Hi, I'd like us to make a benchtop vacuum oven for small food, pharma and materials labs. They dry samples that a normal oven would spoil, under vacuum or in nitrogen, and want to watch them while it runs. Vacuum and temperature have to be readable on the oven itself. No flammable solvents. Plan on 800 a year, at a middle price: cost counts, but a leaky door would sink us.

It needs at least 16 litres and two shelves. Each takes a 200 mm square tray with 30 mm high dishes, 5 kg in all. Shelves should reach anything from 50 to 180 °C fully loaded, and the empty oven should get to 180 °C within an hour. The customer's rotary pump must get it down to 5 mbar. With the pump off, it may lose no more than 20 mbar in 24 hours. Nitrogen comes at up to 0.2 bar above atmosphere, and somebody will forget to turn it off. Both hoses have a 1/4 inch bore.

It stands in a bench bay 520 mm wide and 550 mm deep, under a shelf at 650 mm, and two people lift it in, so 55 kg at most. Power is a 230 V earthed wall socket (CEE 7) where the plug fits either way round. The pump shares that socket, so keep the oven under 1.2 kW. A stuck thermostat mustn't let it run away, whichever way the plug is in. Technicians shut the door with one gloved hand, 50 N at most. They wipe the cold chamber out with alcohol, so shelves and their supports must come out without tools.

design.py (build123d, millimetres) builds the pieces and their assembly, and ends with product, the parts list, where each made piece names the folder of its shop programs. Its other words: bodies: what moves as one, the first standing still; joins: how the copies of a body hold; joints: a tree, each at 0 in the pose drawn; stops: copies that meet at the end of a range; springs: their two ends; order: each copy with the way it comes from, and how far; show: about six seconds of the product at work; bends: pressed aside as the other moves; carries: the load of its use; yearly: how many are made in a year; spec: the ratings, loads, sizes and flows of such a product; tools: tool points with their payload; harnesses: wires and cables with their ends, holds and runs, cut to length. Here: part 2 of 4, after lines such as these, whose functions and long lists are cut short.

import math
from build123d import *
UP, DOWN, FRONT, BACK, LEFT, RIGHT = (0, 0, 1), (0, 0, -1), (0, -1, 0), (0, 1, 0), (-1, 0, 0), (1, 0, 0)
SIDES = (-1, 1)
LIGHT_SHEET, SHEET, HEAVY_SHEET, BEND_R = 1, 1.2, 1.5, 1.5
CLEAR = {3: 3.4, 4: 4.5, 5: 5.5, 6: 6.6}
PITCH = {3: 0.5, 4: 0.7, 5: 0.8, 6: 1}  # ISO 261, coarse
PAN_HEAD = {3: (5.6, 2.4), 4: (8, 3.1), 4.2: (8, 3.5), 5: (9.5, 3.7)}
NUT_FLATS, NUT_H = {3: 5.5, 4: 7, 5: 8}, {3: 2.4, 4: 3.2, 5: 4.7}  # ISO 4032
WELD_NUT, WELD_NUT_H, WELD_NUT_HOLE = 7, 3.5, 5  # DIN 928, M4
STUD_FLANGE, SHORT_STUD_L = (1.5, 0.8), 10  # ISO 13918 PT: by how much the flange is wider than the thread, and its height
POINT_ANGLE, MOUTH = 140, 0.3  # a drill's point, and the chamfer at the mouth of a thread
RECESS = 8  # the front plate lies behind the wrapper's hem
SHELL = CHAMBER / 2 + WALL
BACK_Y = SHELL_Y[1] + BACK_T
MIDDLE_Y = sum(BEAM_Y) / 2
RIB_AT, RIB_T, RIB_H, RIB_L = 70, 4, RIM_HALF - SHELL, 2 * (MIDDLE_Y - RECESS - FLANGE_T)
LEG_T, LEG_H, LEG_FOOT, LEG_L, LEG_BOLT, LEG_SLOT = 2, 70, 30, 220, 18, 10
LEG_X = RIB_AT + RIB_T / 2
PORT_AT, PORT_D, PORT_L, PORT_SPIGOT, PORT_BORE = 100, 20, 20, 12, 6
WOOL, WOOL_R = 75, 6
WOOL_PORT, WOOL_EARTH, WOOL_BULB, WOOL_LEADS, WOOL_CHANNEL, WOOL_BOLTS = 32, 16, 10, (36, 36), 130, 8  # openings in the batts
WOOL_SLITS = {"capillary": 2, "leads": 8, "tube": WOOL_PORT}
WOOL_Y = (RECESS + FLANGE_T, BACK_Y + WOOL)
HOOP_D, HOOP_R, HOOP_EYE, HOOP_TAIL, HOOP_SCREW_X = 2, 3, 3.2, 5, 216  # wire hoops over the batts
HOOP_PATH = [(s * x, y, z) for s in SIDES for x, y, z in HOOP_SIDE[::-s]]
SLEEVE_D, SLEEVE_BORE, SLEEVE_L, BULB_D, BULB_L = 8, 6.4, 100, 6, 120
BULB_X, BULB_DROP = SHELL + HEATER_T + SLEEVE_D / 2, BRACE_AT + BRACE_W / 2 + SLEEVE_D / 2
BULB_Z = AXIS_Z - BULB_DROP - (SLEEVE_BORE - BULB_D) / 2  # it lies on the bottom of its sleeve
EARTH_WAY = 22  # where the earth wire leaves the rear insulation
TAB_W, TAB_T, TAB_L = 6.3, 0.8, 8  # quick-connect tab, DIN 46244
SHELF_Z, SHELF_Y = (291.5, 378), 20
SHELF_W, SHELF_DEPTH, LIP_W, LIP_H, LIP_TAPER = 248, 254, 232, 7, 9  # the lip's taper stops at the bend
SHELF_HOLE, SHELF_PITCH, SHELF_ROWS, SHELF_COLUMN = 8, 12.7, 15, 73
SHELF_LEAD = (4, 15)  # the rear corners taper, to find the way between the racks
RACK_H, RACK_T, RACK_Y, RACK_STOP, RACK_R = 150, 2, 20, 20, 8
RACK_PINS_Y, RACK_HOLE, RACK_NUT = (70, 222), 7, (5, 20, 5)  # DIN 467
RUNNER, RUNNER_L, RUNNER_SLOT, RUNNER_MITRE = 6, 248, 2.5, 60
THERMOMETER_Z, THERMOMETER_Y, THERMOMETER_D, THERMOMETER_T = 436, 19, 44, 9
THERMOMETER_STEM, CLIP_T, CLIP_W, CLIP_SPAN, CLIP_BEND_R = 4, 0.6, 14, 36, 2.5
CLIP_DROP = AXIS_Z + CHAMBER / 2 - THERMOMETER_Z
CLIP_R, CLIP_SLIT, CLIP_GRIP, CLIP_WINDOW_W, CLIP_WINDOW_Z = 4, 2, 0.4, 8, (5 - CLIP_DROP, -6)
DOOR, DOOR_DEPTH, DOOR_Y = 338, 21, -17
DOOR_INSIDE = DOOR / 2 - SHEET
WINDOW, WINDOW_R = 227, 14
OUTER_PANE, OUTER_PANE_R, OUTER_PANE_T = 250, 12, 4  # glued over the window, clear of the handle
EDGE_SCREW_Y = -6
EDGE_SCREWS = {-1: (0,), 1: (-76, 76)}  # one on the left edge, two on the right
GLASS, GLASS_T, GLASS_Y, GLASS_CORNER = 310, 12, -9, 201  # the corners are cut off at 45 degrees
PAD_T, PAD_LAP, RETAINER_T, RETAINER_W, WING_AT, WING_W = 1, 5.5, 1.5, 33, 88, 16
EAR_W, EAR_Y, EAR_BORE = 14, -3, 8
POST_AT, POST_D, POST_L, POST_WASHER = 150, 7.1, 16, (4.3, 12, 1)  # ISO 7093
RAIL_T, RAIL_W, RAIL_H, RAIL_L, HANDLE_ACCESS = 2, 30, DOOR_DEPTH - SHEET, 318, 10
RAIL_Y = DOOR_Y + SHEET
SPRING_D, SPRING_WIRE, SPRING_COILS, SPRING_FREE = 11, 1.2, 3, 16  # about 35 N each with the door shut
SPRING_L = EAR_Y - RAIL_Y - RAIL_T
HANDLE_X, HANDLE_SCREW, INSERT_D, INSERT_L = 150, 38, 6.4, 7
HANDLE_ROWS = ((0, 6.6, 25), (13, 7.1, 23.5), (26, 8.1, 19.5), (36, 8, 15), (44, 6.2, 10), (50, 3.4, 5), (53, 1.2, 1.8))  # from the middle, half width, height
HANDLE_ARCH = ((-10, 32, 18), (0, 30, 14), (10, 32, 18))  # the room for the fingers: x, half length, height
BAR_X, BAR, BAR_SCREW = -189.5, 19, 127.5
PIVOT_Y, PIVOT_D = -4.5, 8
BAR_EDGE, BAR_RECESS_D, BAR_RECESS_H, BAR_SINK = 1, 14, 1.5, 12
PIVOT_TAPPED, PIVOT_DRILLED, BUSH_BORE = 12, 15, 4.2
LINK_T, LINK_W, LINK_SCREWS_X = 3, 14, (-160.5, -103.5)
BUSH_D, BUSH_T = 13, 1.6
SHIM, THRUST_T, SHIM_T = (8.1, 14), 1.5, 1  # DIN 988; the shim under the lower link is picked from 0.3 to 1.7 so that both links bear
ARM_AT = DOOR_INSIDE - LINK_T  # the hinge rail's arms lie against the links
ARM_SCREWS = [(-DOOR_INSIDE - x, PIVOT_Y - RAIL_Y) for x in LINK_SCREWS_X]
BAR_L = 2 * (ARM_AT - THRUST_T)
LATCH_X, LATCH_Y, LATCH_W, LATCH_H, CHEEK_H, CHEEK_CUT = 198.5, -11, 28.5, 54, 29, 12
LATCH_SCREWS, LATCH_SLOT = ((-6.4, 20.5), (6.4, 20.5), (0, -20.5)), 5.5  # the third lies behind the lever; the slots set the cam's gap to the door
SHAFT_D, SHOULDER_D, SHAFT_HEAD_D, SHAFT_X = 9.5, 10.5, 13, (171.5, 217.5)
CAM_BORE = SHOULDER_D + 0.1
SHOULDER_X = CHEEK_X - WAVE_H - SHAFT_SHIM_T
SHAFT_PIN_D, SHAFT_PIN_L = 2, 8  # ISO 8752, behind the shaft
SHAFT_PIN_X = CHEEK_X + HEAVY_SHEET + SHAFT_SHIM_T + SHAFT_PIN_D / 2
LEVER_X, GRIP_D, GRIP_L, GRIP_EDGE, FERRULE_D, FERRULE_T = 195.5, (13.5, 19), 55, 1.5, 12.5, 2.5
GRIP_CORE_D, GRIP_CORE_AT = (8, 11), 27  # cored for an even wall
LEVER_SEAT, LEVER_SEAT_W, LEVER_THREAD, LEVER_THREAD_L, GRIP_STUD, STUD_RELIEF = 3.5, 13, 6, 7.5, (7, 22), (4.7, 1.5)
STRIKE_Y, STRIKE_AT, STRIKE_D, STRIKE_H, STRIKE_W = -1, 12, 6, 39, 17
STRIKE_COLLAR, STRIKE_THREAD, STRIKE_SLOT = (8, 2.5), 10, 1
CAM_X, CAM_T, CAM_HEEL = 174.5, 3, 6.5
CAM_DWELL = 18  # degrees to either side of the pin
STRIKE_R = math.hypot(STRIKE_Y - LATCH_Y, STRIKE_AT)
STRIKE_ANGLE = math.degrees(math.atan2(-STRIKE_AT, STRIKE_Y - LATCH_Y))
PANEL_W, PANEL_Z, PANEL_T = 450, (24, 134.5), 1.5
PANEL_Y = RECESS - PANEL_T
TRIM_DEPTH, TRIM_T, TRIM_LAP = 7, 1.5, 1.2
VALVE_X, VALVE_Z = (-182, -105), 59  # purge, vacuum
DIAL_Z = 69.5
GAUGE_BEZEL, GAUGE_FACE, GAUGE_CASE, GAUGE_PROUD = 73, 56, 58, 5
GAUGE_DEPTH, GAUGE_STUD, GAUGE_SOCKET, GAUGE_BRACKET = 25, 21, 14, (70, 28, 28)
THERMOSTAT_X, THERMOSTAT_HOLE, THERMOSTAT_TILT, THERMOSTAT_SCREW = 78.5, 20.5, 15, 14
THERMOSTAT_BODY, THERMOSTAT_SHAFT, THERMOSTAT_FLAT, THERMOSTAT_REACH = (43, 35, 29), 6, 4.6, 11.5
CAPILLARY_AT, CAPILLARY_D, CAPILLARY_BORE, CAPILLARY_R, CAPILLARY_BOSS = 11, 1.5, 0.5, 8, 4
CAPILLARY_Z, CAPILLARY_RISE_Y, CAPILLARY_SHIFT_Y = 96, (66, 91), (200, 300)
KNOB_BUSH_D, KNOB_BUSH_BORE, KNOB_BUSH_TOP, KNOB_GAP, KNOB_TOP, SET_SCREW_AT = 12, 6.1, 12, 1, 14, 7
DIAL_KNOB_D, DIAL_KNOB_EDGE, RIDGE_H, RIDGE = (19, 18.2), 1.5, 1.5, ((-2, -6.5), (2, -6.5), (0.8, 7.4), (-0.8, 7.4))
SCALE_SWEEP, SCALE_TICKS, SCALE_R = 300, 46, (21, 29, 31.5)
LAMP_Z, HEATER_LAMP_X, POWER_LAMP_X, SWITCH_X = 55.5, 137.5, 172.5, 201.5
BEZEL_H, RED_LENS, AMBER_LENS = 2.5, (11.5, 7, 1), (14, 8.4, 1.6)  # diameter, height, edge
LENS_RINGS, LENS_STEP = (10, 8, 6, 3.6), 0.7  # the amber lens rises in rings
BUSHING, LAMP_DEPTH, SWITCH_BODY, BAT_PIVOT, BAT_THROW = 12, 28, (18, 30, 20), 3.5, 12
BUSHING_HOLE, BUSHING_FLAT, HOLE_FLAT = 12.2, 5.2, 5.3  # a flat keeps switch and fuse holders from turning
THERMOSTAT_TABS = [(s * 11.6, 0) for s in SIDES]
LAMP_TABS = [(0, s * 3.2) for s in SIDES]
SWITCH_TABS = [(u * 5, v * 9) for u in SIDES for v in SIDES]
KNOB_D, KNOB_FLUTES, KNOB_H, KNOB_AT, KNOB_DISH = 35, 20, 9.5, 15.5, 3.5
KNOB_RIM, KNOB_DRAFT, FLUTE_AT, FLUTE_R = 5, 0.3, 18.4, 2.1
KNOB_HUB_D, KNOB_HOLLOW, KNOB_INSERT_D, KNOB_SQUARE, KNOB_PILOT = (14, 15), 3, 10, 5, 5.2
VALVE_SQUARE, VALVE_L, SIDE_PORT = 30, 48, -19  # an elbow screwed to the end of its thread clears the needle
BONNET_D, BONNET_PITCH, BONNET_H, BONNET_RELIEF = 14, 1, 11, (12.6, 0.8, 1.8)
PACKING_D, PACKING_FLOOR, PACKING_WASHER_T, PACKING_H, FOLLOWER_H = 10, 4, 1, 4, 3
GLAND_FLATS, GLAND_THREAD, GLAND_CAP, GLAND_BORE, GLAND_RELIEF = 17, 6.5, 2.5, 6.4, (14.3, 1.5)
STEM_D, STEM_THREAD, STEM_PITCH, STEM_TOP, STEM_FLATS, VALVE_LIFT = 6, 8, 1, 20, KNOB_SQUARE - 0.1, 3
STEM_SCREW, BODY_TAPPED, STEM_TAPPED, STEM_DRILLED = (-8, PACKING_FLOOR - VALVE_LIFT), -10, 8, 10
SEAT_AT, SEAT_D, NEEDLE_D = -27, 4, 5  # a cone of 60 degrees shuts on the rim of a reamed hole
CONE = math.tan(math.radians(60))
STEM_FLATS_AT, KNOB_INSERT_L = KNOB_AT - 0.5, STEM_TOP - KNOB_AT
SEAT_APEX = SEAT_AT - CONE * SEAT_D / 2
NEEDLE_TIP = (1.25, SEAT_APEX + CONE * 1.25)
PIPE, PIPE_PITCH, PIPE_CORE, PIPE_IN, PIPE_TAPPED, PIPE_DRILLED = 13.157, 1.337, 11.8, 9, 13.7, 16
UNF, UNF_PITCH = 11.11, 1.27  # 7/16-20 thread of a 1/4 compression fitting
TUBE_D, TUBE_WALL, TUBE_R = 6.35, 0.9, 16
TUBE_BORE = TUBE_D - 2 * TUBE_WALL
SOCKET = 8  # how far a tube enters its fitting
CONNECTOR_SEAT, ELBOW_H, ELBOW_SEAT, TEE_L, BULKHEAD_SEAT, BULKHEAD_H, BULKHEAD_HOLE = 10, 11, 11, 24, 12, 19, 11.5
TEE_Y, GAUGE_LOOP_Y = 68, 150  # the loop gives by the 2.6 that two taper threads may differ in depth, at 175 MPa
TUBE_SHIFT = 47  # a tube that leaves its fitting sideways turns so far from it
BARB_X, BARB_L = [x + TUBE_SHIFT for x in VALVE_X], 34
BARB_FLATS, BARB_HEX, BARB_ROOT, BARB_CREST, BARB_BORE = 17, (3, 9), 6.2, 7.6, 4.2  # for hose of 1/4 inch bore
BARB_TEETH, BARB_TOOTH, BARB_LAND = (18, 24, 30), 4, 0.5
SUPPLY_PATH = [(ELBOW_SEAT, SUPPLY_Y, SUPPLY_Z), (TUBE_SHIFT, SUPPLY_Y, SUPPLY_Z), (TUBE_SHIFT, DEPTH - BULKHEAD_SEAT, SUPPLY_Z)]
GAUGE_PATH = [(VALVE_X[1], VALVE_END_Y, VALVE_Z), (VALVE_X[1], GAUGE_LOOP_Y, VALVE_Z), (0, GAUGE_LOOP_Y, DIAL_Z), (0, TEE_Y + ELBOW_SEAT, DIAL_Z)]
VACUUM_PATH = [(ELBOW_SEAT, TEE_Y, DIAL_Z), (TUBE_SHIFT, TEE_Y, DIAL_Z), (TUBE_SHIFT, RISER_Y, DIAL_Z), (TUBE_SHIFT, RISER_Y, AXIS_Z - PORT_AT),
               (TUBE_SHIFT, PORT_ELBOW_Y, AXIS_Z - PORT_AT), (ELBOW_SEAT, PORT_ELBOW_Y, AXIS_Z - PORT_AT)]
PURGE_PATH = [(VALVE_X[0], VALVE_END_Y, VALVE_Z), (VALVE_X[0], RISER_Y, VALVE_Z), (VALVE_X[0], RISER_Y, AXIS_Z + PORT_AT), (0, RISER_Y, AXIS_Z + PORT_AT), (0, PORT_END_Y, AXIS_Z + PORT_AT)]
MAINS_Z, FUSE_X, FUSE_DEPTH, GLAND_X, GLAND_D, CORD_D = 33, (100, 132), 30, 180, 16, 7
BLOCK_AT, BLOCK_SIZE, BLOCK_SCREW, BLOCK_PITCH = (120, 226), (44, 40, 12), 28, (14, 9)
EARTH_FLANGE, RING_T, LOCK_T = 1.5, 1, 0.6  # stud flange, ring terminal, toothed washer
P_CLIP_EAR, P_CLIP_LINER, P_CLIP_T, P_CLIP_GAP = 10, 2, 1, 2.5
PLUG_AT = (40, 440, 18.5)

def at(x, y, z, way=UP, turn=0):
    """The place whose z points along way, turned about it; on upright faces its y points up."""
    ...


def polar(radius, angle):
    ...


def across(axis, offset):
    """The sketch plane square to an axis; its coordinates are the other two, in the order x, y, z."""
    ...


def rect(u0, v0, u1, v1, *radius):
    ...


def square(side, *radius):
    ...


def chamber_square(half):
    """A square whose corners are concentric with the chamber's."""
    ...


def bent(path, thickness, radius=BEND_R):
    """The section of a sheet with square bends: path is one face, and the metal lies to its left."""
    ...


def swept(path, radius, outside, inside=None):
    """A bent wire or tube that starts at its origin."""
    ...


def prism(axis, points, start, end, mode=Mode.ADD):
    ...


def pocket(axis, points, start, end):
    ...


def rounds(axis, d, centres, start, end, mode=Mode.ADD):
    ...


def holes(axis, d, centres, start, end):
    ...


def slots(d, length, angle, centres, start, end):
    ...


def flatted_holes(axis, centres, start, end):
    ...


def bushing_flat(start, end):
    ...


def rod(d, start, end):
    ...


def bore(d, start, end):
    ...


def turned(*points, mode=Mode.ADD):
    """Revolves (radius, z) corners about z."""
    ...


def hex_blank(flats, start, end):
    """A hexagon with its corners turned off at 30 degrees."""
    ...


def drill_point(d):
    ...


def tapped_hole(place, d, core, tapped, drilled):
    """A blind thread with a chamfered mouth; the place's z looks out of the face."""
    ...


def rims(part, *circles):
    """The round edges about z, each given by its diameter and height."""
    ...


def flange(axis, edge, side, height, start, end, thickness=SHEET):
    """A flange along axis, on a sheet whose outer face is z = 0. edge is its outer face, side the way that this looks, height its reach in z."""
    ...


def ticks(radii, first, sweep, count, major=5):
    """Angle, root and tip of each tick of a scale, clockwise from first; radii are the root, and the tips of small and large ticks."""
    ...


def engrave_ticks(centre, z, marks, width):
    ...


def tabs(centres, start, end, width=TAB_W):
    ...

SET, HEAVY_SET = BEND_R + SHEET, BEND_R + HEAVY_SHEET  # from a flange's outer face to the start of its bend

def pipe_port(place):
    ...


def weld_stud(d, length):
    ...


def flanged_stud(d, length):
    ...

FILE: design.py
def make_flat_batt():
    """Under and on top of the chamber, at the ribs' tips, clear of the heaters."""
    with BuildPart() as part:
        prism("y", rect(-LEG_X, SHELL + RIB_H, LEG_X, SHELL + WOOL), 0, BACK_Y - WOOL_Y[0])
    return part.part


def batt_section(inner):
    """From inner to the side of the insulation, whose edges the hoops press round."""
    outer = SHELL + WOOL
    return [(inner, -outer), (outer, -outer, WOOL_R), (outer, outer, WOOL_R), (inner, outer)]


def make_side_batt():
    """Round one side of the chamber, with room for ribs, heater, cut-out, leg and bolts."""
    length, outer, (depth, width) = BACK_Y - WOOL_Y[0], SHELL + WOOL, WOOL_LEADS
    with BuildPart() as part:
        prism("y", batt_section(LEG_X + LEG_T), 0, length)
        pocket("y", chamber_square(SHELL), 0, length)
        pocket("y", rect(SHELL - 1, -LEG_X, SHELL + RIB_H, LEG_X), 0, length)
        pocket("y", rect(SHELL, -width / 2, SHELL + depth, width / 2), length - WOOL_CHANNEL, length)
        for s in SIDES:
            pocket("y", rect(LEG_X, s * (outer - WOOL_BOLTS), LEG_X + LEG_FOOT, s * outer), 0, length)
    return part.part


def make_back_batt():
    """Half of the rear layer. Each opening is slit through to the parting edge, so it slides on and off sideways past tubes, leads and capillary.
    The loose wool that is stuffed in round them is left out"""
    depth, width = WOOL_LEADS
    ways = {"capillary": (BULB_X, -BULB_DROP), "leads": (SHELL, 0), "tube": (TUBE_SHIFT + TUBE_D, -PORT_AT)}
    with BuildPart() as part:
        prism("y", batt_section(0), 0, WOOL)
        holes("y", WOOL_PORT, [(0, s * PORT_AT) for s in SIDES], 0, WOOL)
        holes("y", WOOL_BULB, [ways["capillary"]], 0, WOOL)
        pocket("y", rect(0, -WOOL_EARTH / 2, EARTH_WAY + WOOL_EARTH / 2, WOOL_EARTH / 2), 0, WOOL)
        pocket("y", rect(SHELL, -width / 2, SHELL + depth, width / 2, WOOL_R), 0, WOOL)
        for s in SIDES:
            pocket("y", rect(-width / 2, s * SHELL, width / 2, s * (SHELL + depth), WOOL_R), 0, WOOL)
        for line, (x, z) in ways.items():
            pocket("y", rect(0, z - WOOL_SLITS[line] / 2, x, z + WOOL_SLITS[line] / 2), 0, WOOL)
    return part.part


def make_batt_hoop():
    """Screwed to the deck by an eye on each side, it keeps the batts on the chamber and out of the air gap."""
    return swept(HOOP_PATH, HOOP_R, HOOP_D)


# Shelves and thermometer


def make_shelf_rack():
    """One on each side wall, x = 0. It hangs on two pins, whose knurled nuts clamp it to the heated wall; the rear flange stops the shelves"""
    rear = SHELF_Y + SHELF_DEPTH + RACK_T
    with BuildPart() as part:
        prism("z", bent([(0, RACK_Y), (0, rear), (-RACK_STOP, rear)], RACK_T, RACK_T), -RACK_H / 2, RACK_H / 2)
        fillet(part.edges().filter_by(Axis.X).group_by(Axis.Y)[0], RACK_R)
        holes("x", RACK_HOLE, [(y, 0) for y in RACK_PINS_Y], -RACK_T, 0)
    return part.part


RUNNER_RAMP = RUNNER * math.tan(math.radians(RUNNER_MITRE))


def make_shelf_runner():
    """A square bar, one under and one over each edge of a shelf; z = 0 faces it, and the mitred ends flare the slot's mouth"""
    end = RUNNER_L / 2
    with BuildPart() as part:
        prism("x", [(-end, -RUNNER), (end, -RUNNER), (end - RUNNER_RAMP, 0), (RUNNER_RAMP - end, 0)], -RUNNER / 2, RUNNER / 2)
    return part.part


SHELF_HOLES = [(s * (SHELF_COLUMN + c * SHELF_PITCH), (k - (n - 1) / 2) * SHELF_PITCH) for s in SIDES for c, n in ((-1, SHELF_ROWS), (0, SHELF_ROWS - 1), (1, SHELF_ROWS)) for k in range(n)]


def make_shelf():
    t, end, lip = HEAVY_SHEET, SHELF_DEPTH / 2, LIP_W / 2
    w, flat = SHELF_W / 2, end - HEAVY_SET
    edge = [(w, -flat, 2), (w, flat - SHELF_LEAD[1]), (w - SHELF_LEAD[0], flat, 2)]
    with BuildPart() as part:
        prism("z", [(s * x, *rest) for s in (1, -1) for x, *rest in edge[::s]], -t, 0)
        for s in SIDES:
            flange("x", s * end, s, -LIP_H, -lip, lip, t)
        for s in SIDES:
            pocket("y", [(s * lip, -HEAVY_SET), (s * lip, -LIP_H), (s * (lip - LIP_TAPER), -LIP_H)], -end, end)
        holes("z", SHELF_HOLE, SHELF_HOLES, -t, 0)
    return part.part


def make_thermometer_clip():
    """A U under the chamber's roof; each leg is slit into two jaws that spring onto the stem"""
    low = -CLIP_DROP - CLIP_W / 2
    with BuildPart() as part:
        prism("x", bent([(CLIP_SPAN, low), (CLIP_SPAN, 0), (0, 0), (0, low)], CLIP_T, CLIP_BEND_R), -CLIP_W / 2, CLIP_W / 2)
        fillet(part.edges().filter_by(Axis.Y).group_by(Axis.Z)[0], CLIP_R)
        holes("y", THERMOMETER_STEM - CLIP_GRIP, [(0, -CLIP_DROP)], 0, CLIP_SPAN)
        pocket("y", rect(-CLIP_SLIT / 2, low, CLIP_SLIT / 2, -CLIP_DROP / 2), 0, CLIP_SPAN)
        pocket("y", rect(-CLIP_WINDOW_W / 2, CLIP_WINDOW_Z[0], CLIP_WINDOW_W / 2, CLIP_WINDOW_Z[1], CLIP_R / 2), 0, CLIP_SPAN)
    return part.part


def make_thermometer_case():
    r, stem = THERMOMETER_D / 2, THERMOMETER_STEM / 2
    with BuildPart() as part:
        turned((0, -125), (stem, -120), (stem, 0), (6, 0), (r, 2), (r, THERMOMETER_T, 1), (r - 2, THERMOMETER_T), (r - 2, 5), (0, 5))
    return part.part


def make_thermometer_dial():
    r = THERMOMETER_D / 2 - 2
    with BuildPart() as part:
        rod(2 * r, 5, 5.6)
        engrave_ticks((0, 0), 5.6, ticks((r - 0.5, r - 2.3, r - 3.8), 262, 344, 51, 2), 0.35)
    return part.part


def make_thermometer_pointer():
    with BuildPart() as part:
        prism("z", [(-9, -1.4), (18, -0.2), (18, 0.2), (-9, 1.4)], 6.4, 6.8)
        rod(3.6, 5.6, 7)
    return part.part


def make_thermometer_lens():
    with BuildPart() as part:
        rod(THERMOMETER_D - 4, THERMOMETER_T - 1.5, THERMOMETER_T - 0.3)
    return part.part


# Door


def make_door_pan():
    """The left flange is short, to let the hinge links in. The two right corners are welded and dressed, and carry the latch's moment.
    They are drawn as they leave the brake, square over a small relief"""
    half, flat = DOOR / 2, DOOR / 2 - SET
    short = DOOR_INSIDE - LINK_T - 0.5
    with BuildPart() as part:
        prism("z", rect(-flat, -flat, flat, flat), -SHEET, 0)
        flange("y", -half, -1, -DOOR_DEPTH, -short, short)
        flange("y", half, 1, -DOOR_DEPTH, -flat, flat)
        prism("x", rect(0.3 - DOOR_INSIDE, -DOOR_DEPTH, DOOR_INSIDE - 0.3, -SET), DOOR_INSIDE, half)
        for s in SIDES:
            flange("x", s * half, s, -DOOR_DEPTH, -flat, flat)
            prism("y", rect(-DOOR_INSIDE, -DOOR_DEPTH, DOOR_INSIDE, -SET), *sorted((s * DOOR_INSIDE, s * half)))
            holes("x", CLEAR[4], [(v, DOOR_Y - EDGE_SCREW_Y) for v in EDGE_SCREWS[s]], *sorted((0, s * half)))
        pocket("z", square(WINDOW, WINDOW_R), -SHEET, 0)
        holes("z", CLEAR[4], [(HANDLE_X, s * HANDLE_SCREW) for s in SIDES], -SHEET, 0)
        holes("x", CLEAR[4], [(s * STRIKE_AT, DOOR_Y - STRIKE_Y) for s in SIDES], 0, half)
        holes("y", CLEAR[4], [(x, DOOR_Y - PIVOT_Y) for x in LINK_SCREWS_X], -half, half)
    return part.part


def rail_angle(side):
    """An angle inside an edge of the door, with two spring posts, and a weld nut behind each screw."""
    prism("z", bent([(-RAIL_W, 0), (0, 0), (0, RAIL_H)], RAIL_T, RAIL_T), -RAIL_L / 2, RAIL_L / 2)
    holes("y", POST_D, [(POST_AT - DOOR_INSIDE, s * POST_AT) for s in SIDES], 0, RAIL_T)
    holes("x", WELD_NUT_HOLE, [(EDGE_SCREW_Y - RAIL_Y, v) for v in EDGE_SCREWS[side]], -RAIL_T, 0)


def make_outer_pane():
    """Keeps hands off the hot glass behind it, with 8 of air between."""
    with BuildPart() as part:
        prism("z", square(OUTER_PANE, OUTER_PANE_R), 0, OUTER_PANE_T)
    return part.part


def make_door_rail():
    """Leads the force of the right springs into the strike"""
    with BuildPart() as part:
        rail_angle(1)
        holes("y", HANDLE_ACCESS, [(HANDLE_X - DOOR_INSIDE, s * HANDLE_SCREW) for s in SIDES], 0, RAIL_T)
        holes("x", WELD_NUT_HOLE, [(STRIKE_Y - RAIL_Y, s * STRIKE_AT) for s in SIDES], -RAIL_T, 0)
    return part.part


def make_hinge_rail():
    """Each link is clamped between an arm and the door pan, so the left springs and the door's stop bear on the links"""
    reach = ARM_SCREWS[1][0] - LINK_W / 2
    with BuildPart() as part:
        prism("y", bent([(reach, -ARM_AT), (0, -ARM_AT), (0, ARM_AT), (reach, ARM_AT)], RAIL_T, RAIL_T), 2 * RAIL_T, RAIL_H)
        rail_angle(-1)
        holes("z", WELD_NUT_HOLE, ARM_SCREWS, -ARM_AT, ARM_AT)
    return part.part


def make_door_glass():
    with BuildPart() as part:
        prism("z", square(GLASS), -GLASS_T, 0)
        chamfer(part.edges().filter_by(Axis.Z), GLASS - GLASS_CORNER * math.sqrt(2))
    return part.part


def make_glass_pad():
    """Keeps the retainer off the glass, whose edge is x = 0"""
    back = -GLASS_T - PAD_T
    with BuildPart() as part:
        prism("y", [(-PAD_LAP, back), (PAD_T, back, RETAINER_T), (PAD_T, PAD_T, RETAINER_T), (-PAD_LAP, PAD_T)], -RETAINER_W / 2, RETAINER_W / 2)
        pocket("y", rect(-PAD_LAP, -GLASS_T, 0, 0), -RETAINER_W / 2, RETAINER_W / 2)
    return part.part


EAR_AT = POST_AT * math.sqrt(2) - GLASS_CORNER
WINGS = [Pos(-GLASS_CORNER, 0) * Rot(0, 0, 45 * s) * Pos(GLASS / 2, -s * WING_AT) for s in SIDES]


def make_glass_retainer():
    """Two fingers close round a cut corner of the glass, x = 0, and the ear between them rides on a post.
    A wing grips each of the edges beside it, so that the spring can't cock the retainer"""
    t, ear, finger = RETAINER_T, GLASS_Y - EAR_Y, EAR_W / 2 + RETAINER_T
    web, flat = PAD_T + t, PAD_T - t
    back = -GLASS_T - web
    channel = bent([(-PAD_LAP, back), (web, back), (web, web), (-PAD_LAP, web)], t, t)
    ends = [tuple((wing * Pos(u, s * WING_W / 2)).position)[:2] for s, wing in zip(SIDES, WINGS) for u in (-PAD_LAP, flat)[::s]]
    with BuildPart() as jaw:
        prism("y", channel, -WING_W / 2, WING_W / 2)
    with BuildPart() as part:
        prism("z", [((GLASS / 2 + flat) * math.sqrt(2) - GLASS_CORNER, 0), *ends], PAD_T, web)
        pocket("z", rect(flat, -RETAINER_W, RETAINER_W, RETAINER_W), PAD_T, web)
        prism("y", channel, -RETAINER_W / 2, RETAINER_W / 2)
        pocket("y", rect(-PAD_LAP, back, web, ear + 2 * t), -finger, finger)
        prism("y", bent([(EAR_AT, ear), (web, ear), (web, ear + 3 * t)], t, t), -EAR_W / 2, EAR_W / 2)
        rounds("z", EAR_W, [(EAR_AT, 0)], ear - t, ear)
        holes("z", EAR_BORE, [(EAR_AT, 0)], ear - t, ear)
        with Locations(*WINGS):
            add(jaw.part)
    return part.part


def make_glass_spring():
    with BuildPart() as part:
        rod(SPRING_D, 0, SPRING_L)
        bore(SPRING_D - 2 * SPRING_WIRE, 0, SPRING_L)
    return part.part


def make_door_handle():
    """A bow with pointed feet; the mould parts along its ridge."""
    rows = [(-v, w, h) for v, w, h in HANDLE_ROWS[:0:-1]] + list(HANDLE_ROWS)
    with BuildPart() as part:
        for v, w, h in rows:
            with BuildSketch(across("y", v)):
                with BuildLine():
                    Line((-w, 0), (w, 0))
                    for s in SIDES:
                        Bezier((s * w, 0), (s * w * 0.9, h * 0.75), (s * w, h * 0.88), (0, h))
                make_face()
        loft()
        for x, half, h in HANDLE_ARCH:
            with BuildSketch(across("x", x)):
                Ellipse(half, h)
        loft(ruled=True, mode=Mode.SUBTRACT)
        holes("z", INSERT_D, [(0, s * HANDLE_SCREW) for s in SIDES], 0, INSERT_L)
    return part.part


def make_handle_insert():
    with BuildPart() as part:
        rod(INSERT_D, 0, INSERT_L)
        bore(4, 0, INSERT_L - 1)
    return part.part


# Hinge


def make_hinge_bar():
    with BuildPart() as part:
        prism("y", rect(-BAR / 2, -BAR, BAR / 2, 0, BAR_EDGE), -BAR_L / 2, BAR_L / 2)
        holes("z", BAR_RECESS_D, [(0, s * BAR_SCREW) for s in SIDES], -BAR_RECESS_H, 0)
        with Locations(*[(0, s * BAR_SCREW, -BAR_RECESS_H) for s in SIDES]):
            CounterSinkHole(CLEAR[6] / 2, BAR_SINK / 2, counter_sink_angle=90)
        for s, way in zip(SIDES, (FRONT, BACK)):
            tapped_hole(at(0, s * BAR_L / 2, RECESS - BAR - PIVOT_Y, way), 4, 4 - PITCH[4], PIVOT_TAPPED, PIVOT_DRILLED)
    return part.part


def make_hinge_link():
    end = LINK_SCREWS_X[1] - BAR_X
    with BuildPart() as part:
        with BuildSketch():
            SlotCenterPoint((end / 2, 0), (end, 0), LINK_W)
        extrude(amount=LINK_T)
        bore(PIVOT_D, 0, LINK_T)
        holes("z", CLEAR[4], [(x - BAR_X, 0) for x in LINK_SCREWS_X], 0, LINK_T)
    return part.part


BUSH_L = THRUST_T + LINK_T + SHIM_T


def make_pivot_bush():
    """Screwed hard onto the bar's end; the link turns on it."""
    with BuildPart() as part:
        rod(PIVOT_D - 0.06, 0, BUSH_L)
        rod(BUSH_D, BUSH_L, BUSH_L + BUSH_T)
        chamfer(rims(part, (PIVOT_D - 0.06, 0), (BUSH_D, BUSH_L + BUSH_T)), 0.4)
        bore(BUSH_BORE, 0, BUSH_L + BUSH_T)
    return part.part


# Latch


def make_latch_bracket():
    w, h = LATCH_W / 2, LATCH_H / 2
    with BuildPart() as part:
        prism("y", bent([(-w, CHEEK_H), (-w, 0), (w, 0), (w, CHEEK_H)], HEAVY_SHEET), -h, h)
        for s in SIDES:
            pocket("x", [(s * h, CHEEK_H - CHEEK_CUT), (s * h, CHEEK_H), (s * (h - CHEEK_CUT), CHEEK_H)], -w, w)
        holes("x", SHAFT_D, [(0, RECESS - LATCH_Y)], -w, w)
        slots(CLEAR[4], LATCH_SLOT, 0, LATCH_SCREWS, 0, HEAVY_SHEET)
    return part.part


def make_latch_shaft():
    """z = 0 is the lever's axis. The shoulder and a spring pin lie on either side of the left cheek, and squeeze the wave washer."""
    start, end = (x - LEVER_X for x in SHAFT_X)
    cam, shoulder = CAM_X - LEVER_X, SHOULDER_X - LEVER_X
    r = SHAFT_D / 2 - 0.04
    with BuildPart() as part:
        rod(SHAFT_HEAD_D, start, cam)
        rod(SHOULDER_D, cam, shoulder)
        rod(2 * r, shoulder, end)
        chamfer([part.edges().sort_by(Axis.Z)[k] for k in (0, -1)], 0.5)
        holes("x", SHAFT_PIN_D, [(0, SHAFT_PIN_X - LEVER_X)], 0, SHAFT_D)
        pocket("x", rect(-SHAFT_D, -LEVER_SEAT_W / 2, -LEVER_SEAT, LEVER_SEAT_W / 2), -r, r)
        holes("y", LEVER_THREAD, [(0, 0)], -SHAFT_D, SHAFT_D)
    return part.part


def make_latch_cam():
    """A snail: the ramp sweeps back under the shaft and draws the strike pin in, and the dwell holds it without a turning moment."""
    dwell = STRIKE_R - STRIKE_D / 2
    end, crest = STRIKE_ANGLE - CAM_DWELL, STRIKE_ANGLE + CAM_DWELL
    leave = end - math.degrees(math.acos(CAM_HEEL / dwell))
    with BuildPart() as part:
        with BuildSketch():
            with BuildLine():
                RadiusArc(polar(dwell, end), polar(dwell, crest), -dwell)
                CenterArc(polar((dwell - CAM_HEEL) / 2, crest), (dwell + CAM_HEEL) / 2, crest, 180)
                RadiusArc(polar(CAM_HEEL, crest + 180), polar(CAM_HEEL, leave), -CAM_HEEL)
                Line(polar(CAM_HEEL, leave), polar(dwell, end))
            make_face()
        extrude(amount=CAM_T)
        bore(CAM_BORE, 0, CAM_T)
    return part.part


def make_latch_stud():
    """Of cold-drawn bar: threaded end, ferrule, and a knurled shank that the grip is moulded onto."""
    with BuildPart() as part:
        rod(STUD_RELIEF[0], -STUD_RELIEF[1], 0)
        rod(LEVER_THREAD, -LEVER_THREAD_L, -STUD_RELIEF[1])
        chamfer(rims(part, (LEVER_THREAD, -LEVER_THREAD_L)), 0.6)
        rod(FERRULE_D, 0, FERRULE_T)
        rod(GRIP_STUD[0], FERRULE_T, FERRULE_T + GRIP_STUD[1])
    return part.part


def make_latch_grip():
    with BuildPart() as part:
        turned((0, 0), (GRIP_D[0] / 2, 0), (GRIP_D[1] / 2, GRIP_L, GRIP_EDGE), (0, GRIP_L))
        bore(GRIP_STUD[0], 0, GRIP_STUD[1])
        turned((0, GRIP_CORE_AT), (GRIP_CORE_D[0] / 2, GRIP_CORE_AT, GRIP_EDGE), (GRIP_CORE_D[1] / 2, GRIP_L), (0, GRIP_L), mode=Mode.SUBTRACT)
    return part.part


def make_strike_plate():
    rear = DOOR_Y + DOOR_DEPTH - STRIKE_Y
    with BuildPart() as part:
        prism("z", rect(rear - STRIKE_W, -STRIKE_H / 2, rear, STRIKE_H / 2, 1.5), 0, HEAVY_SHEET)
        holes("z", CLEAR[4], [(0, s * STRIKE_AT) for s in SIDES], 0, HEAVY_SHEET)
    return part.part


STRIKE_X = DOOR / 2 + HEAVY_SHEET
STRIKE_L = CAM_X + CAM_T + STRIKE_SLOT - STRIKE_X


def make_strike_pin():
    """A slotted pin with a collar and an M4 end, screwed through the strike plate into a nut of the rail."""
    with BuildPart() as part:
        rod(STRIKE_D, 0, STRIKE_L)
        rod(STRIKE_COLLAR[0], 0, STRIKE_COLLAR[1])
        rod(4, -STRIKE_THREAD, 0)
        chamfer(rims(part, (4, -STRIKE_THREAD), STRIKE_COLLAR, (STRIKE_D, STRIKE_L)), 0.5)
        pocket("z", rect(-STRIKE_D, -STRIKE_SLOT / 2, STRIKE_D, STRIKE_SLOT / 2), STRIKE_L - STRIKE_SLOT, STRIKE_L)
    return part.part

# Control panel

THERMOSTAT_SCREWS = [(THERMOSTAT_X + u, DIAL_Z + v) for u, v in (polar(s * THERMOSTAT_SCREW, THERMOSTAT_TILT) for s in SIDES)]
SCALE = ticks(SCALE_R, 90 + SCALE_SWEEP / 2, SCALE_SWEEP, SCALE_TICKS)
PANEL_HOLES = {
    BONNET_D + 0.2: [(x, VALVE_Z) for x in VALVE_X],
    GAUGE_CASE + 1: [(0, DIAL_Z)],
    THERMOSTAT_HOLE: [(THERMOSTAT_X, DIAL_Z)],
    CLEAR[4]: THERMOSTAT_SCREWS,
    BUSHING_HOLE: [(x, LAMP_Z) for x in (HEATER_LAMP_X, POWER_LAMP_X)],
}


def make_control_panel():
    with BuildPart() as part:
        prism("z", rect(-PANEL_W / 2, PANEL_Z[0], PANEL_W / 2, PANEL_Z[1]), 0, PANEL_T)
        for d, centres in PANEL_HOLES.items():
            holes("z", d, centres, 0, PANEL_T)
        flatted_holes("z", [(SWITCH_X, LAMP_Z)], 0, PANEL_T)
        engrave_ticks((THERMOSTAT_X, DIAL_Z), PANEL_T, SCALE, 0.5)
    return part.part


def make_panel_stud():
    return flanged_stud(4, SHORT_STUD_L)


TRIM_SECTION = [(0, 0), (TRIM_T, 0), (TRIM_T, TRIM_DEPTH, 1), (-TRIM_LAP, TRIM_DEPTH, 1), (-TRIM_LAP, PANEL_T), (0, PANEL_T)]


def make_panel_trim():
    """Lies on the panel's edge, y = 0, and laps over its face."""
    with BuildPart() as part:
        prism("x", TRIM_SECTION, -PANEL_W / 2, PANEL_W / 2)
    return part.part


def make_gauge_case():
    """z = 0 is the panel's face."""
    face, tee = GAUGE_FACE / 2, PANEL_Y - TEE_Y + TEE_L
    with BuildPart() as part:
        turned((0, -GAUGE_DEPTH), (GAUGE_CASE / 2, -GAUGE_DEPTH, 2), (GAUGE_CASE / 2, 0), (GAUGE_BEZEL / 2, 0), (GAUGE_BEZEL / 2, 2, 1.5), (face + 2.5, GAUGE_PROUD, 4), (face, GAUGE_PROUD, 1), (face, -3), (0, -3))
        prism("z", square(GAUGE_SOCKET), tee + 3, -GAUGE_DEPTH)
        rod(PIPE, tee - PIPE_IN, tee + 3)
        bore(3, tee - PIPE_IN, -GAUGE_DEPTH)
        rounds("z", 4, [(0, s * GAUGE_STUD) for s in SIDES], -GAUGE_DEPTH - 16, -GAUGE_DEPTH)
        bore(2, -8, -3)
    return part.part


def make_gauge_dial():
    r = GAUGE_FACE / 2
    with BuildPart() as part:
        rod(GAUGE_FACE, -3, -2.2)
        bore(3, -3, -2.2)
        engrave_ticks((0, 0), -2.2, ticks((r - 1.5, r - 3.5, r - 5), 225, 270, 31), 0.6)
        rounds("z", 3.6, [(s * 4.6, -9.5) for s in SIDES], -2.2, -1.4)
    return part.part


def make_gauge_pointer():
    with BuildPart() as part:
        prism("z", [(-17, -2), (0, -1), (25, -0.3), (25, 0.3), (0, 1), (-17, 2), (-15, 0)], -0.6, -0.2)
        rod(5.5, -0.8, 0.4)
        rod(1.9, -7.9, -0.8)
    return part.part


def make_gauge_lens():
    with BuildPart() as part:
        rod(GAUGE_FACE, 1.5, 3.5)
    return part.part


def make_gauge_bracket():
    """Its legs bear on the panel's back as the thumb nuts draw the gauge in"""
    span, width, height = GAUGE_BRACKET
    with BuildPart() as part:
        prism("x", bent([(span / 2, 0), (span / 2, height), (-span / 2, height), (-span / 2, 0)], HEAVY_SHEET), -width / 2, width / 2)
        pocket("z", square(GAUGE_SOCKET + 2, 1), 0, height)
        holes("z", CLEAR[4], [(0, s * GAUGE_STUD) for s in SIDES], 0, height)
    return part.part


def make_thermostat_body():
    length, width, depth = THERMOSTAT_BODY
    with BuildPart() as part:
        prism("z", rect(-length / 2, -width / 2, length / 2, width / 2, 2), -depth, 0)
        holes("z", 4, [(s * THERMOSTAT_SCREW, 0) for s in SIDES], -6, 0)
        bore(THERMOSTAT_SHAFT + 0.1, -10, 0)
        tabs(THERMOSTAT_TABS, -depth - TAB_L, -depth)
        rounds("z", 4, [(0, CAPILLARY_AT)], -depth - CAPILLARY_BOSS, -depth)
    return part.part


CAPILLARY_START = tuple((at(THERMOSTAT_X, RECESS, DIAL_Z, FRONT, THERMOSTAT_TILT) * Pos(0, CAPILLARY_AT, -THERMOSTAT_BODY[2] - CAPILLARY_BOSS)).position)


def make_thermostat_capillary():
    """It keeps above the wires, rises through a clip behind the insulation, and enters it at the bulb"""
    x, y, z = CAPILLARY_START
    rear = WOOL_Y[1] + clip_height(CAPILLARY_D)
    path = [(x, y, z), (x, CAPILLARY_RISE_Y[0], z), (x, CAPILLARY_RISE_Y[1], CAPILLARY_Z), (x, CAPILLARY_SHIFT_Y[0], CAPILLARY_Z), (BULB_X, CAPILLARY_SHIFT_Y[1], CAPILLARY_Z),
            (BULB_X, rear, CAPILLARY_Z), (BULB_X, rear, BULB_Z), (BULB_X, MIDDLE_Y + BULB_L / 2, BULB_Z)]
    return swept(path, CAPILLARY_R, CAPILLARY_D, CAPILLARY_BORE)


def make_thermostat_shaft():
    r = THERMOSTAT_SHAFT / 2
    with BuildPart() as part:
        rod(THERMOSTAT_SHAFT, -9.9, THERMOSTAT_REACH)
        pocket("z", rect(-r, -r, r, r - THERMOSTAT_FLAT), KNOB_GAP, THERMOSTAT_REACH)
    return part.part


def make_thermostat_knob():
    """It fills the panel's hole, and its ridge points to the scale."""
    r, top = (d / 2 for d in DIAL_KNOB_D)
    with BuildPart() as part:
        turned((0, KNOB_GAP), (r, KNOB_GAP), (top, KNOB_TOP, DIAL_KNOB_EDGE), (0, KNOB_TOP))
        with BuildSketch(Plane.XY.offset(KNOB_TOP)):
            Polygon(*RIDGE, align=None)
        extrude(amount=RIDGE_H, taper=10)
        bore(KNOB_BUSH_D, KNOB_GAP, KNOB_BUSH_TOP)
        holes("y", CLEAR[3], [(0, SET_SCREW_AT)], -r, 0)
    return part.part


def make_knob_bush():
    """Knurled and moulded into the thermostat's knob; its set screw bears on the shaft's flat"""
    with BuildPart() as part:
        rod(KNOB_BUSH_D, KNOB_GAP, KNOB_BUSH_TOP)
        bore(KNOB_BUSH_BORE, KNOB_GAP, KNOB_BUSH_TOP)
        chamfer(rims(part, (KNOB_BUSH_BORE, KNOB_GAP)), MOUTH)
        holes("y", 3, [(0, SET_SCREW_AT)], -KNOB_BUSH_D, 0)
    return part.part


def lamp_body(bezel):
    with BuildPart() as part:
        turned((0, -LAMP_DEPTH), (5.2, -LAMP_DEPTH), (5.2, -14), (BUSHING / 2, -14), (BUSHING / 2, 0), (bezel / 2, 0), (bezel / 2, BEZEL_H, 1.2), (0, BEZEL_H))
        tabs(LAMP_TABS, -LAMP_DEPTH - TAB_L, -LAMP_DEPTH, 4.8)
    return part.part


def lamp_lens(d, height, edge, rings=()):
    with BuildPart() as part:
        turned((0, BEZEL_H), (d / 2, BEZEL_H), (d / 2 - 0.3, height, edge), (0, height))
        for k, size in enumerate(rings, 1):
            top = height + k * LENS_STEP
            turned((0, height), (size / 2, height), (size / 2, top, 0.5), (0, top))
    return part.part


def make_heater_lamp():
    return lamp_body(16)


def make_heater_lens():
    return lamp_lens(*RED_LENS)


def make_power_lamp():
    return lamp_body(17.5)


def make_power_lens():
    return lamp_lens(*AMBER_LENS, LENS_RINGS)


def make_switch_body():
    width, height, depth = SWITCH_BODY
    back = -PANEL_T - depth
    with BuildPart() as part:
        prism("z", rect(-width / 2, -height / 2, width / 2, height / 2, 1.5), back, -PANEL_T)
        turned((0, -PANEL_T), (BUSHING / 2, -PANEL_T), (BUSHING / 2, 5, 0.8), (0, 5))
        bushing_flat(-PANEL_T, 5)
        with Locations((0, 0, BAT_PIVOT)):
            Sphere(3.3, mode=Mode.SUBTRACT)
        holes("x", 2.1, [(0, BAT_PIVOT)], -4.6, 4.6)
        tabs(SWITCH_TABS, back - TAB_L, back)
    return part.part


def make_switch_bat():
    with BuildPart() as part:
        Sphere(3.2)
        turned((0, 0), (1.9, 0), (2.8, 16, 2.4), (0, 16))
        rounds("x", 2, [(0, 0)], -4.5, 4.5)
    return part.part


def make_switch_ring():
    with BuildPart() as part:
        turned((BUSHING / 2, 0), (7.5, 0), (7.5, 2, 0.6), (BUSHING / 2, 2))
    return part.part


# Needle valves

SEAT_FLOOR = SEAT_AT + drill_point(STEM_THREAD - STEM_PITCH - SEAT_D)


def make_valve_body():
    """Angle pattern: the chamber's line enters under the seat, the supply at the side"""
    half, core, (neck, low, high) = VALVE_SQUARE / 2, STEM_THREAD - STEM_PITCH, BONNET_RELIEF
    with BuildPart() as part:
        prism("z", rect(-half, -half, half, half), -VALVE_L, 0)
        rod(BONNET_D, 0, BONNET_H)
        turned(*rect(neck / 2, low, half, high), mode=Mode.SUBTRACT)
        bore(PACKING_D, PACKING_FLOOR, BONNET_H)
        chamfer(rims(part, (BONNET_D, BONNET_H)), 0.7)
        chamfer(rims(part, (PACKING_D, BONNET_H)), MOUTH)
        bore(STEM_THREAD, BODY_TAPPED, PACKING_FLOOR)
        turned((0, 0), (core / 2, 0), (core / 2, SEAT_FLOOR), (0, SEAT_FLOOR - drill_point(core)), mode=Mode.SUBTRACT)
        bore(SEAT_D, -VALVE_L, SEAT_AT)
        pipe_port(at(0, 0, -VALVE_L, DOWN))
        pipe_port(at(0, -half, SIDE_PORT, FRONT))
    return part.part


def make_valve_stem():
    """Drawn shut. Fully open, the thread's shoulder meets the packing washer"""
    with BuildPart() as part:
        turned((0, NEEDLE_TIP[1]), NEEDLE_TIP, (NEEDLE_D / 2, SEAT_APEX + CONE * NEEDLE_D / 2), (NEEDLE_D / 2, 0), (0, 0))
        rod(STEM_THREAD, *STEM_SCREW)
        rod(STEM_D - 0.04, STEM_SCREW[1], STEM_TOP)
        chamfer(rims(part, *[(STEM_THREAD, z) for z in STEM_SCREW]), 0.6)
        chamfer(rims(part, (STEM_D - 0.04, STEM_TOP)), MOUTH)
        with BuildSketch(across("z", STEM_FLATS_AT)):
            Circle(STEM_D)
            Rectangle(STEM_FLATS, STEM_FLATS, mode=Mode.SUBTRACT)
        extrude(amount=STEM_TOP - STEM_FLATS_AT, mode=Mode.SUBTRACT)
        tapped_hole(at(0, 0, STEM_TOP), 3, 3 - PITCH[3], STEM_TAPPED, STEM_DRILLED)
    return part.part


def ring(inside, outside, height):
    with BuildPart() as part:
        rod(outside, 0, height)
        bore(inside, 0, height)
    return part.part


def make_packing_washer():
    return ring(STEM_D + 0.1, PACKING_D - 0.1, PACKING_WASHER_T)


def make_valve_packing():
    """Tight on the stem; the follower spreads it against stem and bonnet."""
    return ring(STEM_D - 0.1, PACKING_D, PACKING_H)


def make_packing_follower():
    return ring(STEM_D + 0.1, PACKING_D - 0.1, FOLLOWER_H)


def make_gland_nut():
    """z = 0 bears on the follower, which stands 1 proud of the bonnet to take up wear"""
    with BuildPart() as part:
        hex_blank(GLAND_FLATS, -GLAND_THREAD, GLAND_CAP)
        bore(BONNET_D, -GLAND_THREAD, 0)
        chamfer(rims(part, (BONNET_D, -GLAND_THREAD)), MOUTH)
        bore(GLAND_RELIEF[0], -GLAND_RELIEF[1], 0)
        bore(GLAND_BORE, 0, GLAND_CAP)
    return part.part


def make_valve_knob():
    """A fluted wheel with a dished face and a hollow back."""
    r, rim, floor = KNOB_D / 2, KNOB_D / 2 - KNOB_RIM, KNOB_H - KNOB_DISH
    back = (0, 0), (KNOB_HUB_D[0] / 2, 0), (KNOB_HUB_D[1] / 2, KNOB_HOLLOW, 1), (rim, KNOB_HOLLOW, 1), (rim + 0.5, 0), (r, 0)
    face = (r - KNOB_DRAFT, KNOB_H, 1.2), (rim + 0.8, KNOB_H, 0.6), (rim, floor + 1.5, 1), (PAN_HEAD[3][0] / 2 + 1.2, floor), (0, floor)
    with BuildPart() as part:
        turned(*back, *face)
        with Locations((0, 0, KNOB_H / 2)), PolarLocations(FLUTE_AT, KNOB_FLUTES, 180 / KNOB_FLUTES):
            Cone(FLUTE_R, FLUTE_R + KNOB_DRAFT, KNOB_H, mode=Mode.SUBTRACT)
        bore(KNOB_INSERT_D, 0, KNOB_INSERT_L)
        bore(CLEAR[3], 0, KNOB_H)
    return part.part


def make_knob_insert():
    """Knurled and moulded into a valve's knob; its square drives the stem"""
    with BuildPart() as part:
        rod(KNOB_INSERT_D, 0, KNOB_INSERT_L)
        bore(KNOB_PILOT, 0, KNOB_INSERT_L)
        pocket("z", square(KNOB_SQUARE), 0, KNOB_INSERT_L)
    return part.part


# Pipework. Between valves and chamber, tubes, bodies, nuts and ferrules are all stainless; between valves and barbs, copper tubes lie in all-brass fittings.


def tube(path):
    return swept(path, TUBE_R, TUBE_D, TUBE_BORE)


def make_supply_tube():
    return tube(SUPPLY_PATH)


def make_vacuum_tube():
    return tube(VACUUM_PATH)


def make_purge_tube():
    return tube(PURGE_PATH)


def make_gauge_tube():
    return tube(GAUGE_PATH)


def tube_end(axis, centre, start, seat):
    """The threaded nose of a compression fitting; the tube bottoms at seat."""
    rounds(axis, UNF, [centre], start, seat + SOCKET)
    holes(axis, TUBE_D, [centre], seat, seat + SOCKET)


def make_tube_nut():
    """With its ferrule; z = 0 is the tube's end."""
    with BuildPart() as part:
        hex_blank(14.3, 0, 12.7)
        bore(UNF, 0, SOCKET)
        bore(TUBE_D, 0, 12.7)
    return part.part


def make_male_connector():
    with BuildPart() as part:
        rod(PIPE, -PIPE_IN, 3)
        hex_blank(16, 3, 8)
        tube_end("z", (0, 0), 8, CONNECTOR_SEAT)
        bore(TUBE_BORE, -PIPE_IN, CONNECTOR_SEAT)
    return part.part


def make_male_elbow():
    with BuildPart() as part:
        rod(PIPE, -PIPE_IN, ELBOW_H - 7)
        prism("y", rect(-7, ELBOW_H - 7, 7, ELBOW_H + 7)[:3] + [(-7, ELBOW_H + 7, 6)], -7, 7)
        tube_end("x", (0, ELBOW_H), 7, ELBOW_SEAT)
        bore(TUBE_BORE + 0.5, -PIPE_IN, ELBOW_H + 3)
        holes("x", TUBE_BORE, [(0, ELBOW_H)], 0, ELBOW_SEAT)
    return part.part


def make_gauge_tee():
    """Female run tee: the gauge enters at -z, and the branch points along x."""
    with BuildPart() as part:
        hex_blank(19, -TEE_L, -9)
        prism("z", rect(-7, -7, 7, 7, 1), -9, 7)
        tube_end("z", (0, 0), 7, ELBOW_SEAT)
        tube_end("x", (0, 0), 7, ELBOW_SEAT)
        bore(PIPE, -TEE_L, PIPE_TAPPED - TEE_L)
        bore(TUBE_BORE + 0.5, -TEE_L, ELBOW_SEAT)
        holes("x", TUBE_BORE, [(0, 0)], 0, ELBOW_SEAT)
    return part.part


def make_bulkhead():
    """z = 0 is the wall's outer face; the tube's end lies inside."""
    with BuildPart() as part:
        hex_blank(19, -BULKHEAD_H, 0)
        tube_end("z", (0, 0), 0, BULKHEAD_SEAT)
        pipe_port(at(0, 0, -BULKHEAD_H, DOWN))
        bore(TUBE_BORE, -BULKHEAD_H, BULKHEAD_SEAT)
    return part.part


def make_hose_barb():
    """R 1/4 to hose of 1/4 inch bore."""
    root, crest = BARB_ROOT / 2, BARB_CREST / 2
    teeth = [p for z in BARB_TEETH for p in ((root, z), (crest, z), (crest, z + BARB_LAND), (root, z + BARB_TOOTH))]
    with BuildPart() as part:
        rod(PIPE, -PIPE_IN, BARB_HEX[0])
        chamfer(rims(part, (PIPE, -PIPE_IN)), 1.2)
        hex_blank(BARB_FLATS, *BARB_HEX)
        turned((0, BARB_HEX[1]), (root, BARB_HEX[1]), *teeth, (0, BARB_L))
        bore(BARB_BORE, -PIPE_IN, BARB_L)
    return part.part


# Mains parts


def make_fuse_holder():
    with BuildPart() as part:
        turned((0, -FUSE_DEPTH), (5, -FUSE_DEPTH), (5, -10), (BUSHING / 2, -10), (BUSHING / 2, 0), (8, 0), (8, 3), (6, 3), (6, 10, 1), (0, 10))
        bushing_flat(-10, 0)
        pocket("z", rect(-4, -0.6, 4, 0.6), 8.5, 10)
        tabs(LAMP_TABS, -FUSE_DEPTH - TAB_L, -FUSE_DEPTH, 4.8)
    return part.part


def make_cord_gland():
    with BuildPart() as part:
        rod(GLAND_D, -8, 6)
        hex_blank(19, 0, 4)
        hex_blank(19, 6, 15)
        turned((0, 15), (9, 15), (9, 22, 4), (0, 22))
        bore(CORD_D, -8, 22)
    return part.part


BLOCK_TABS = {f"{pole}{k + 1}": ((p - 1) * BLOCK_PITCH[0], (k - 1.5) * BLOCK_PITCH[1]) for p, pole in enumerate("HNL") for k in range(4)}


def make_terminal_block():
    """Three poles of four tabs: heat, neutral, live."""
    length, width, height = BLOCK_SIZE
    with BuildPart() as part:
        prism("z", rect(-length / 2, -width / 2, length / 2, width / 2, 2), 0, height)
        prism("z", rect(-BLOCK_SCREW - 6, -7, BLOCK_SCREW + 6, 7, 3), 0, 4)
        holes("z", CLEAR[4], [(s * BLOCK_SCREW, 0) for s in SIDES], 0, 4)
        for u in (s * BLOCK_PITCH[0] / 2 for s in SIDES):
            prism("z", rect(u - 1, -width / 2, u + 1, width / 2), height, height + TAB_L)
        tabs(BLOCK_TABS.values(), height, height + TAB_L)
    return part.part


def make_earth_stud():
    """The ring terminal lies on the flange, z = 0, which is kept free of paint."""
    with BuildPart() as part:
        add(weld_stud(4, SHORT_STUD_L))
        rod(8, -EARTH_FLANGE, 0)
    return part.part


def make_tie_mount():
    with BuildPart() as part:
        prism("z", rect(-9.5, -9.5, 9.5, 9.5, 2), 0, 1.5)
        prism("z", rect(-2.5, -4.5, 2.5, 4.5), 1.5, 4.5)
        pocket("x", rect(-2.2, 1.5, 2.2, 3.2), -2.5, 2.5)
    return part.part


def clip_height(d):
    return d / 2 + P_CLIP_GAP


def p_clip(d):
    """A P-clip whose silicone liner closes on the diameter d."""
    with BuildPart() as part:
        prism("z", rect(-5, -5, P_CLIP_EAR, 5), 0, P_CLIP_T)
        rounds("y", d + 2 * P_CLIP_LINER, [(P_CLIP_EAR, clip_height(d))], -5, 5)
        holes("y", d, [(P_CLIP_EAR, clip_height(d))], -5, 5)
        bore(CLEAR[4], 0, P_CLIP_T)
    return part.part


def make_tube_strap():
    """A one-hole strap that presses a tube onto the wall."""
    r, outer = TUBE_D / 2, TUBE_D / 2 + P_CLIP_T
    with BuildPart() as part:
        prism("z", rect(-5, -5, P_CLIP_EAR, 5), 0, P_CLIP_T)
        prism("y", rect(P_CLIP_EAR - outer, P_CLIP_T, P_CLIP_EAR + outer, r), -5, 5)
        rounds("y", 2 * outer, [(P_CLIP_EAR, r)], -5, 5)
        holes("y", TUBE_D, [(P_CLIP_EAR, r)], -5, 5)
        pocket("y", rect(P_CLIP_EAR - r, -outer, P_CLIP_EAR + r, r), -5, 5)
        pocket("y", rect(P_CLIP_EAR, -outer, P_CLIP_EAR + outer, P_CLIP_T), -5, 5)
    return part.part


def make_mains_plug():
    """CEE 7/7; the cord leaves at z = 0."""
    with BuildPart() as part:
        turned((0, 0), (5, 0), (6.5, 18), (13, 26, 4), (15, 40), (PLUG_AT[2], 40), (PLUG_AT[2], 58, 1.5), (0, 58))
        rounds("z", 4.8, [(s * 9.5, 0) for s in SIDES], 58, 77)
    return part.part


# Standard parts


def pan_screw(d, length, point=0.5):
    """Cross recessed."""
    r, h = PAN_HEAD[d][0] / 2, PAN_HEAD[d][1]
    with BuildPart() as part:
        turned((0, -length), (max(d / 2 - point, 0.4), -length), (d / 2, point - length), (d / 2, 0), (r, 0), (r, h, h * 0.6), (0, h))
        for axis in "xy":
            pocket(axis, [(-r * 0.55, h), (-0.5, h * 0.35), (0.5, h * 0.35), (r * 0.55, h)], -d / 9, d / 9)
    return part.part


def tapping_screw():
    return pan_screw(4.2, 9.5, point=3.4)


def nut(d, flats, height):
    with BuildPart() as part:
        hex_blank(flats, 0, height)
        bore(d, 0, height)
    return part.part


def hex_nut(d):
    return nut(d, NUT_FLATS[d], NUT_H[d])
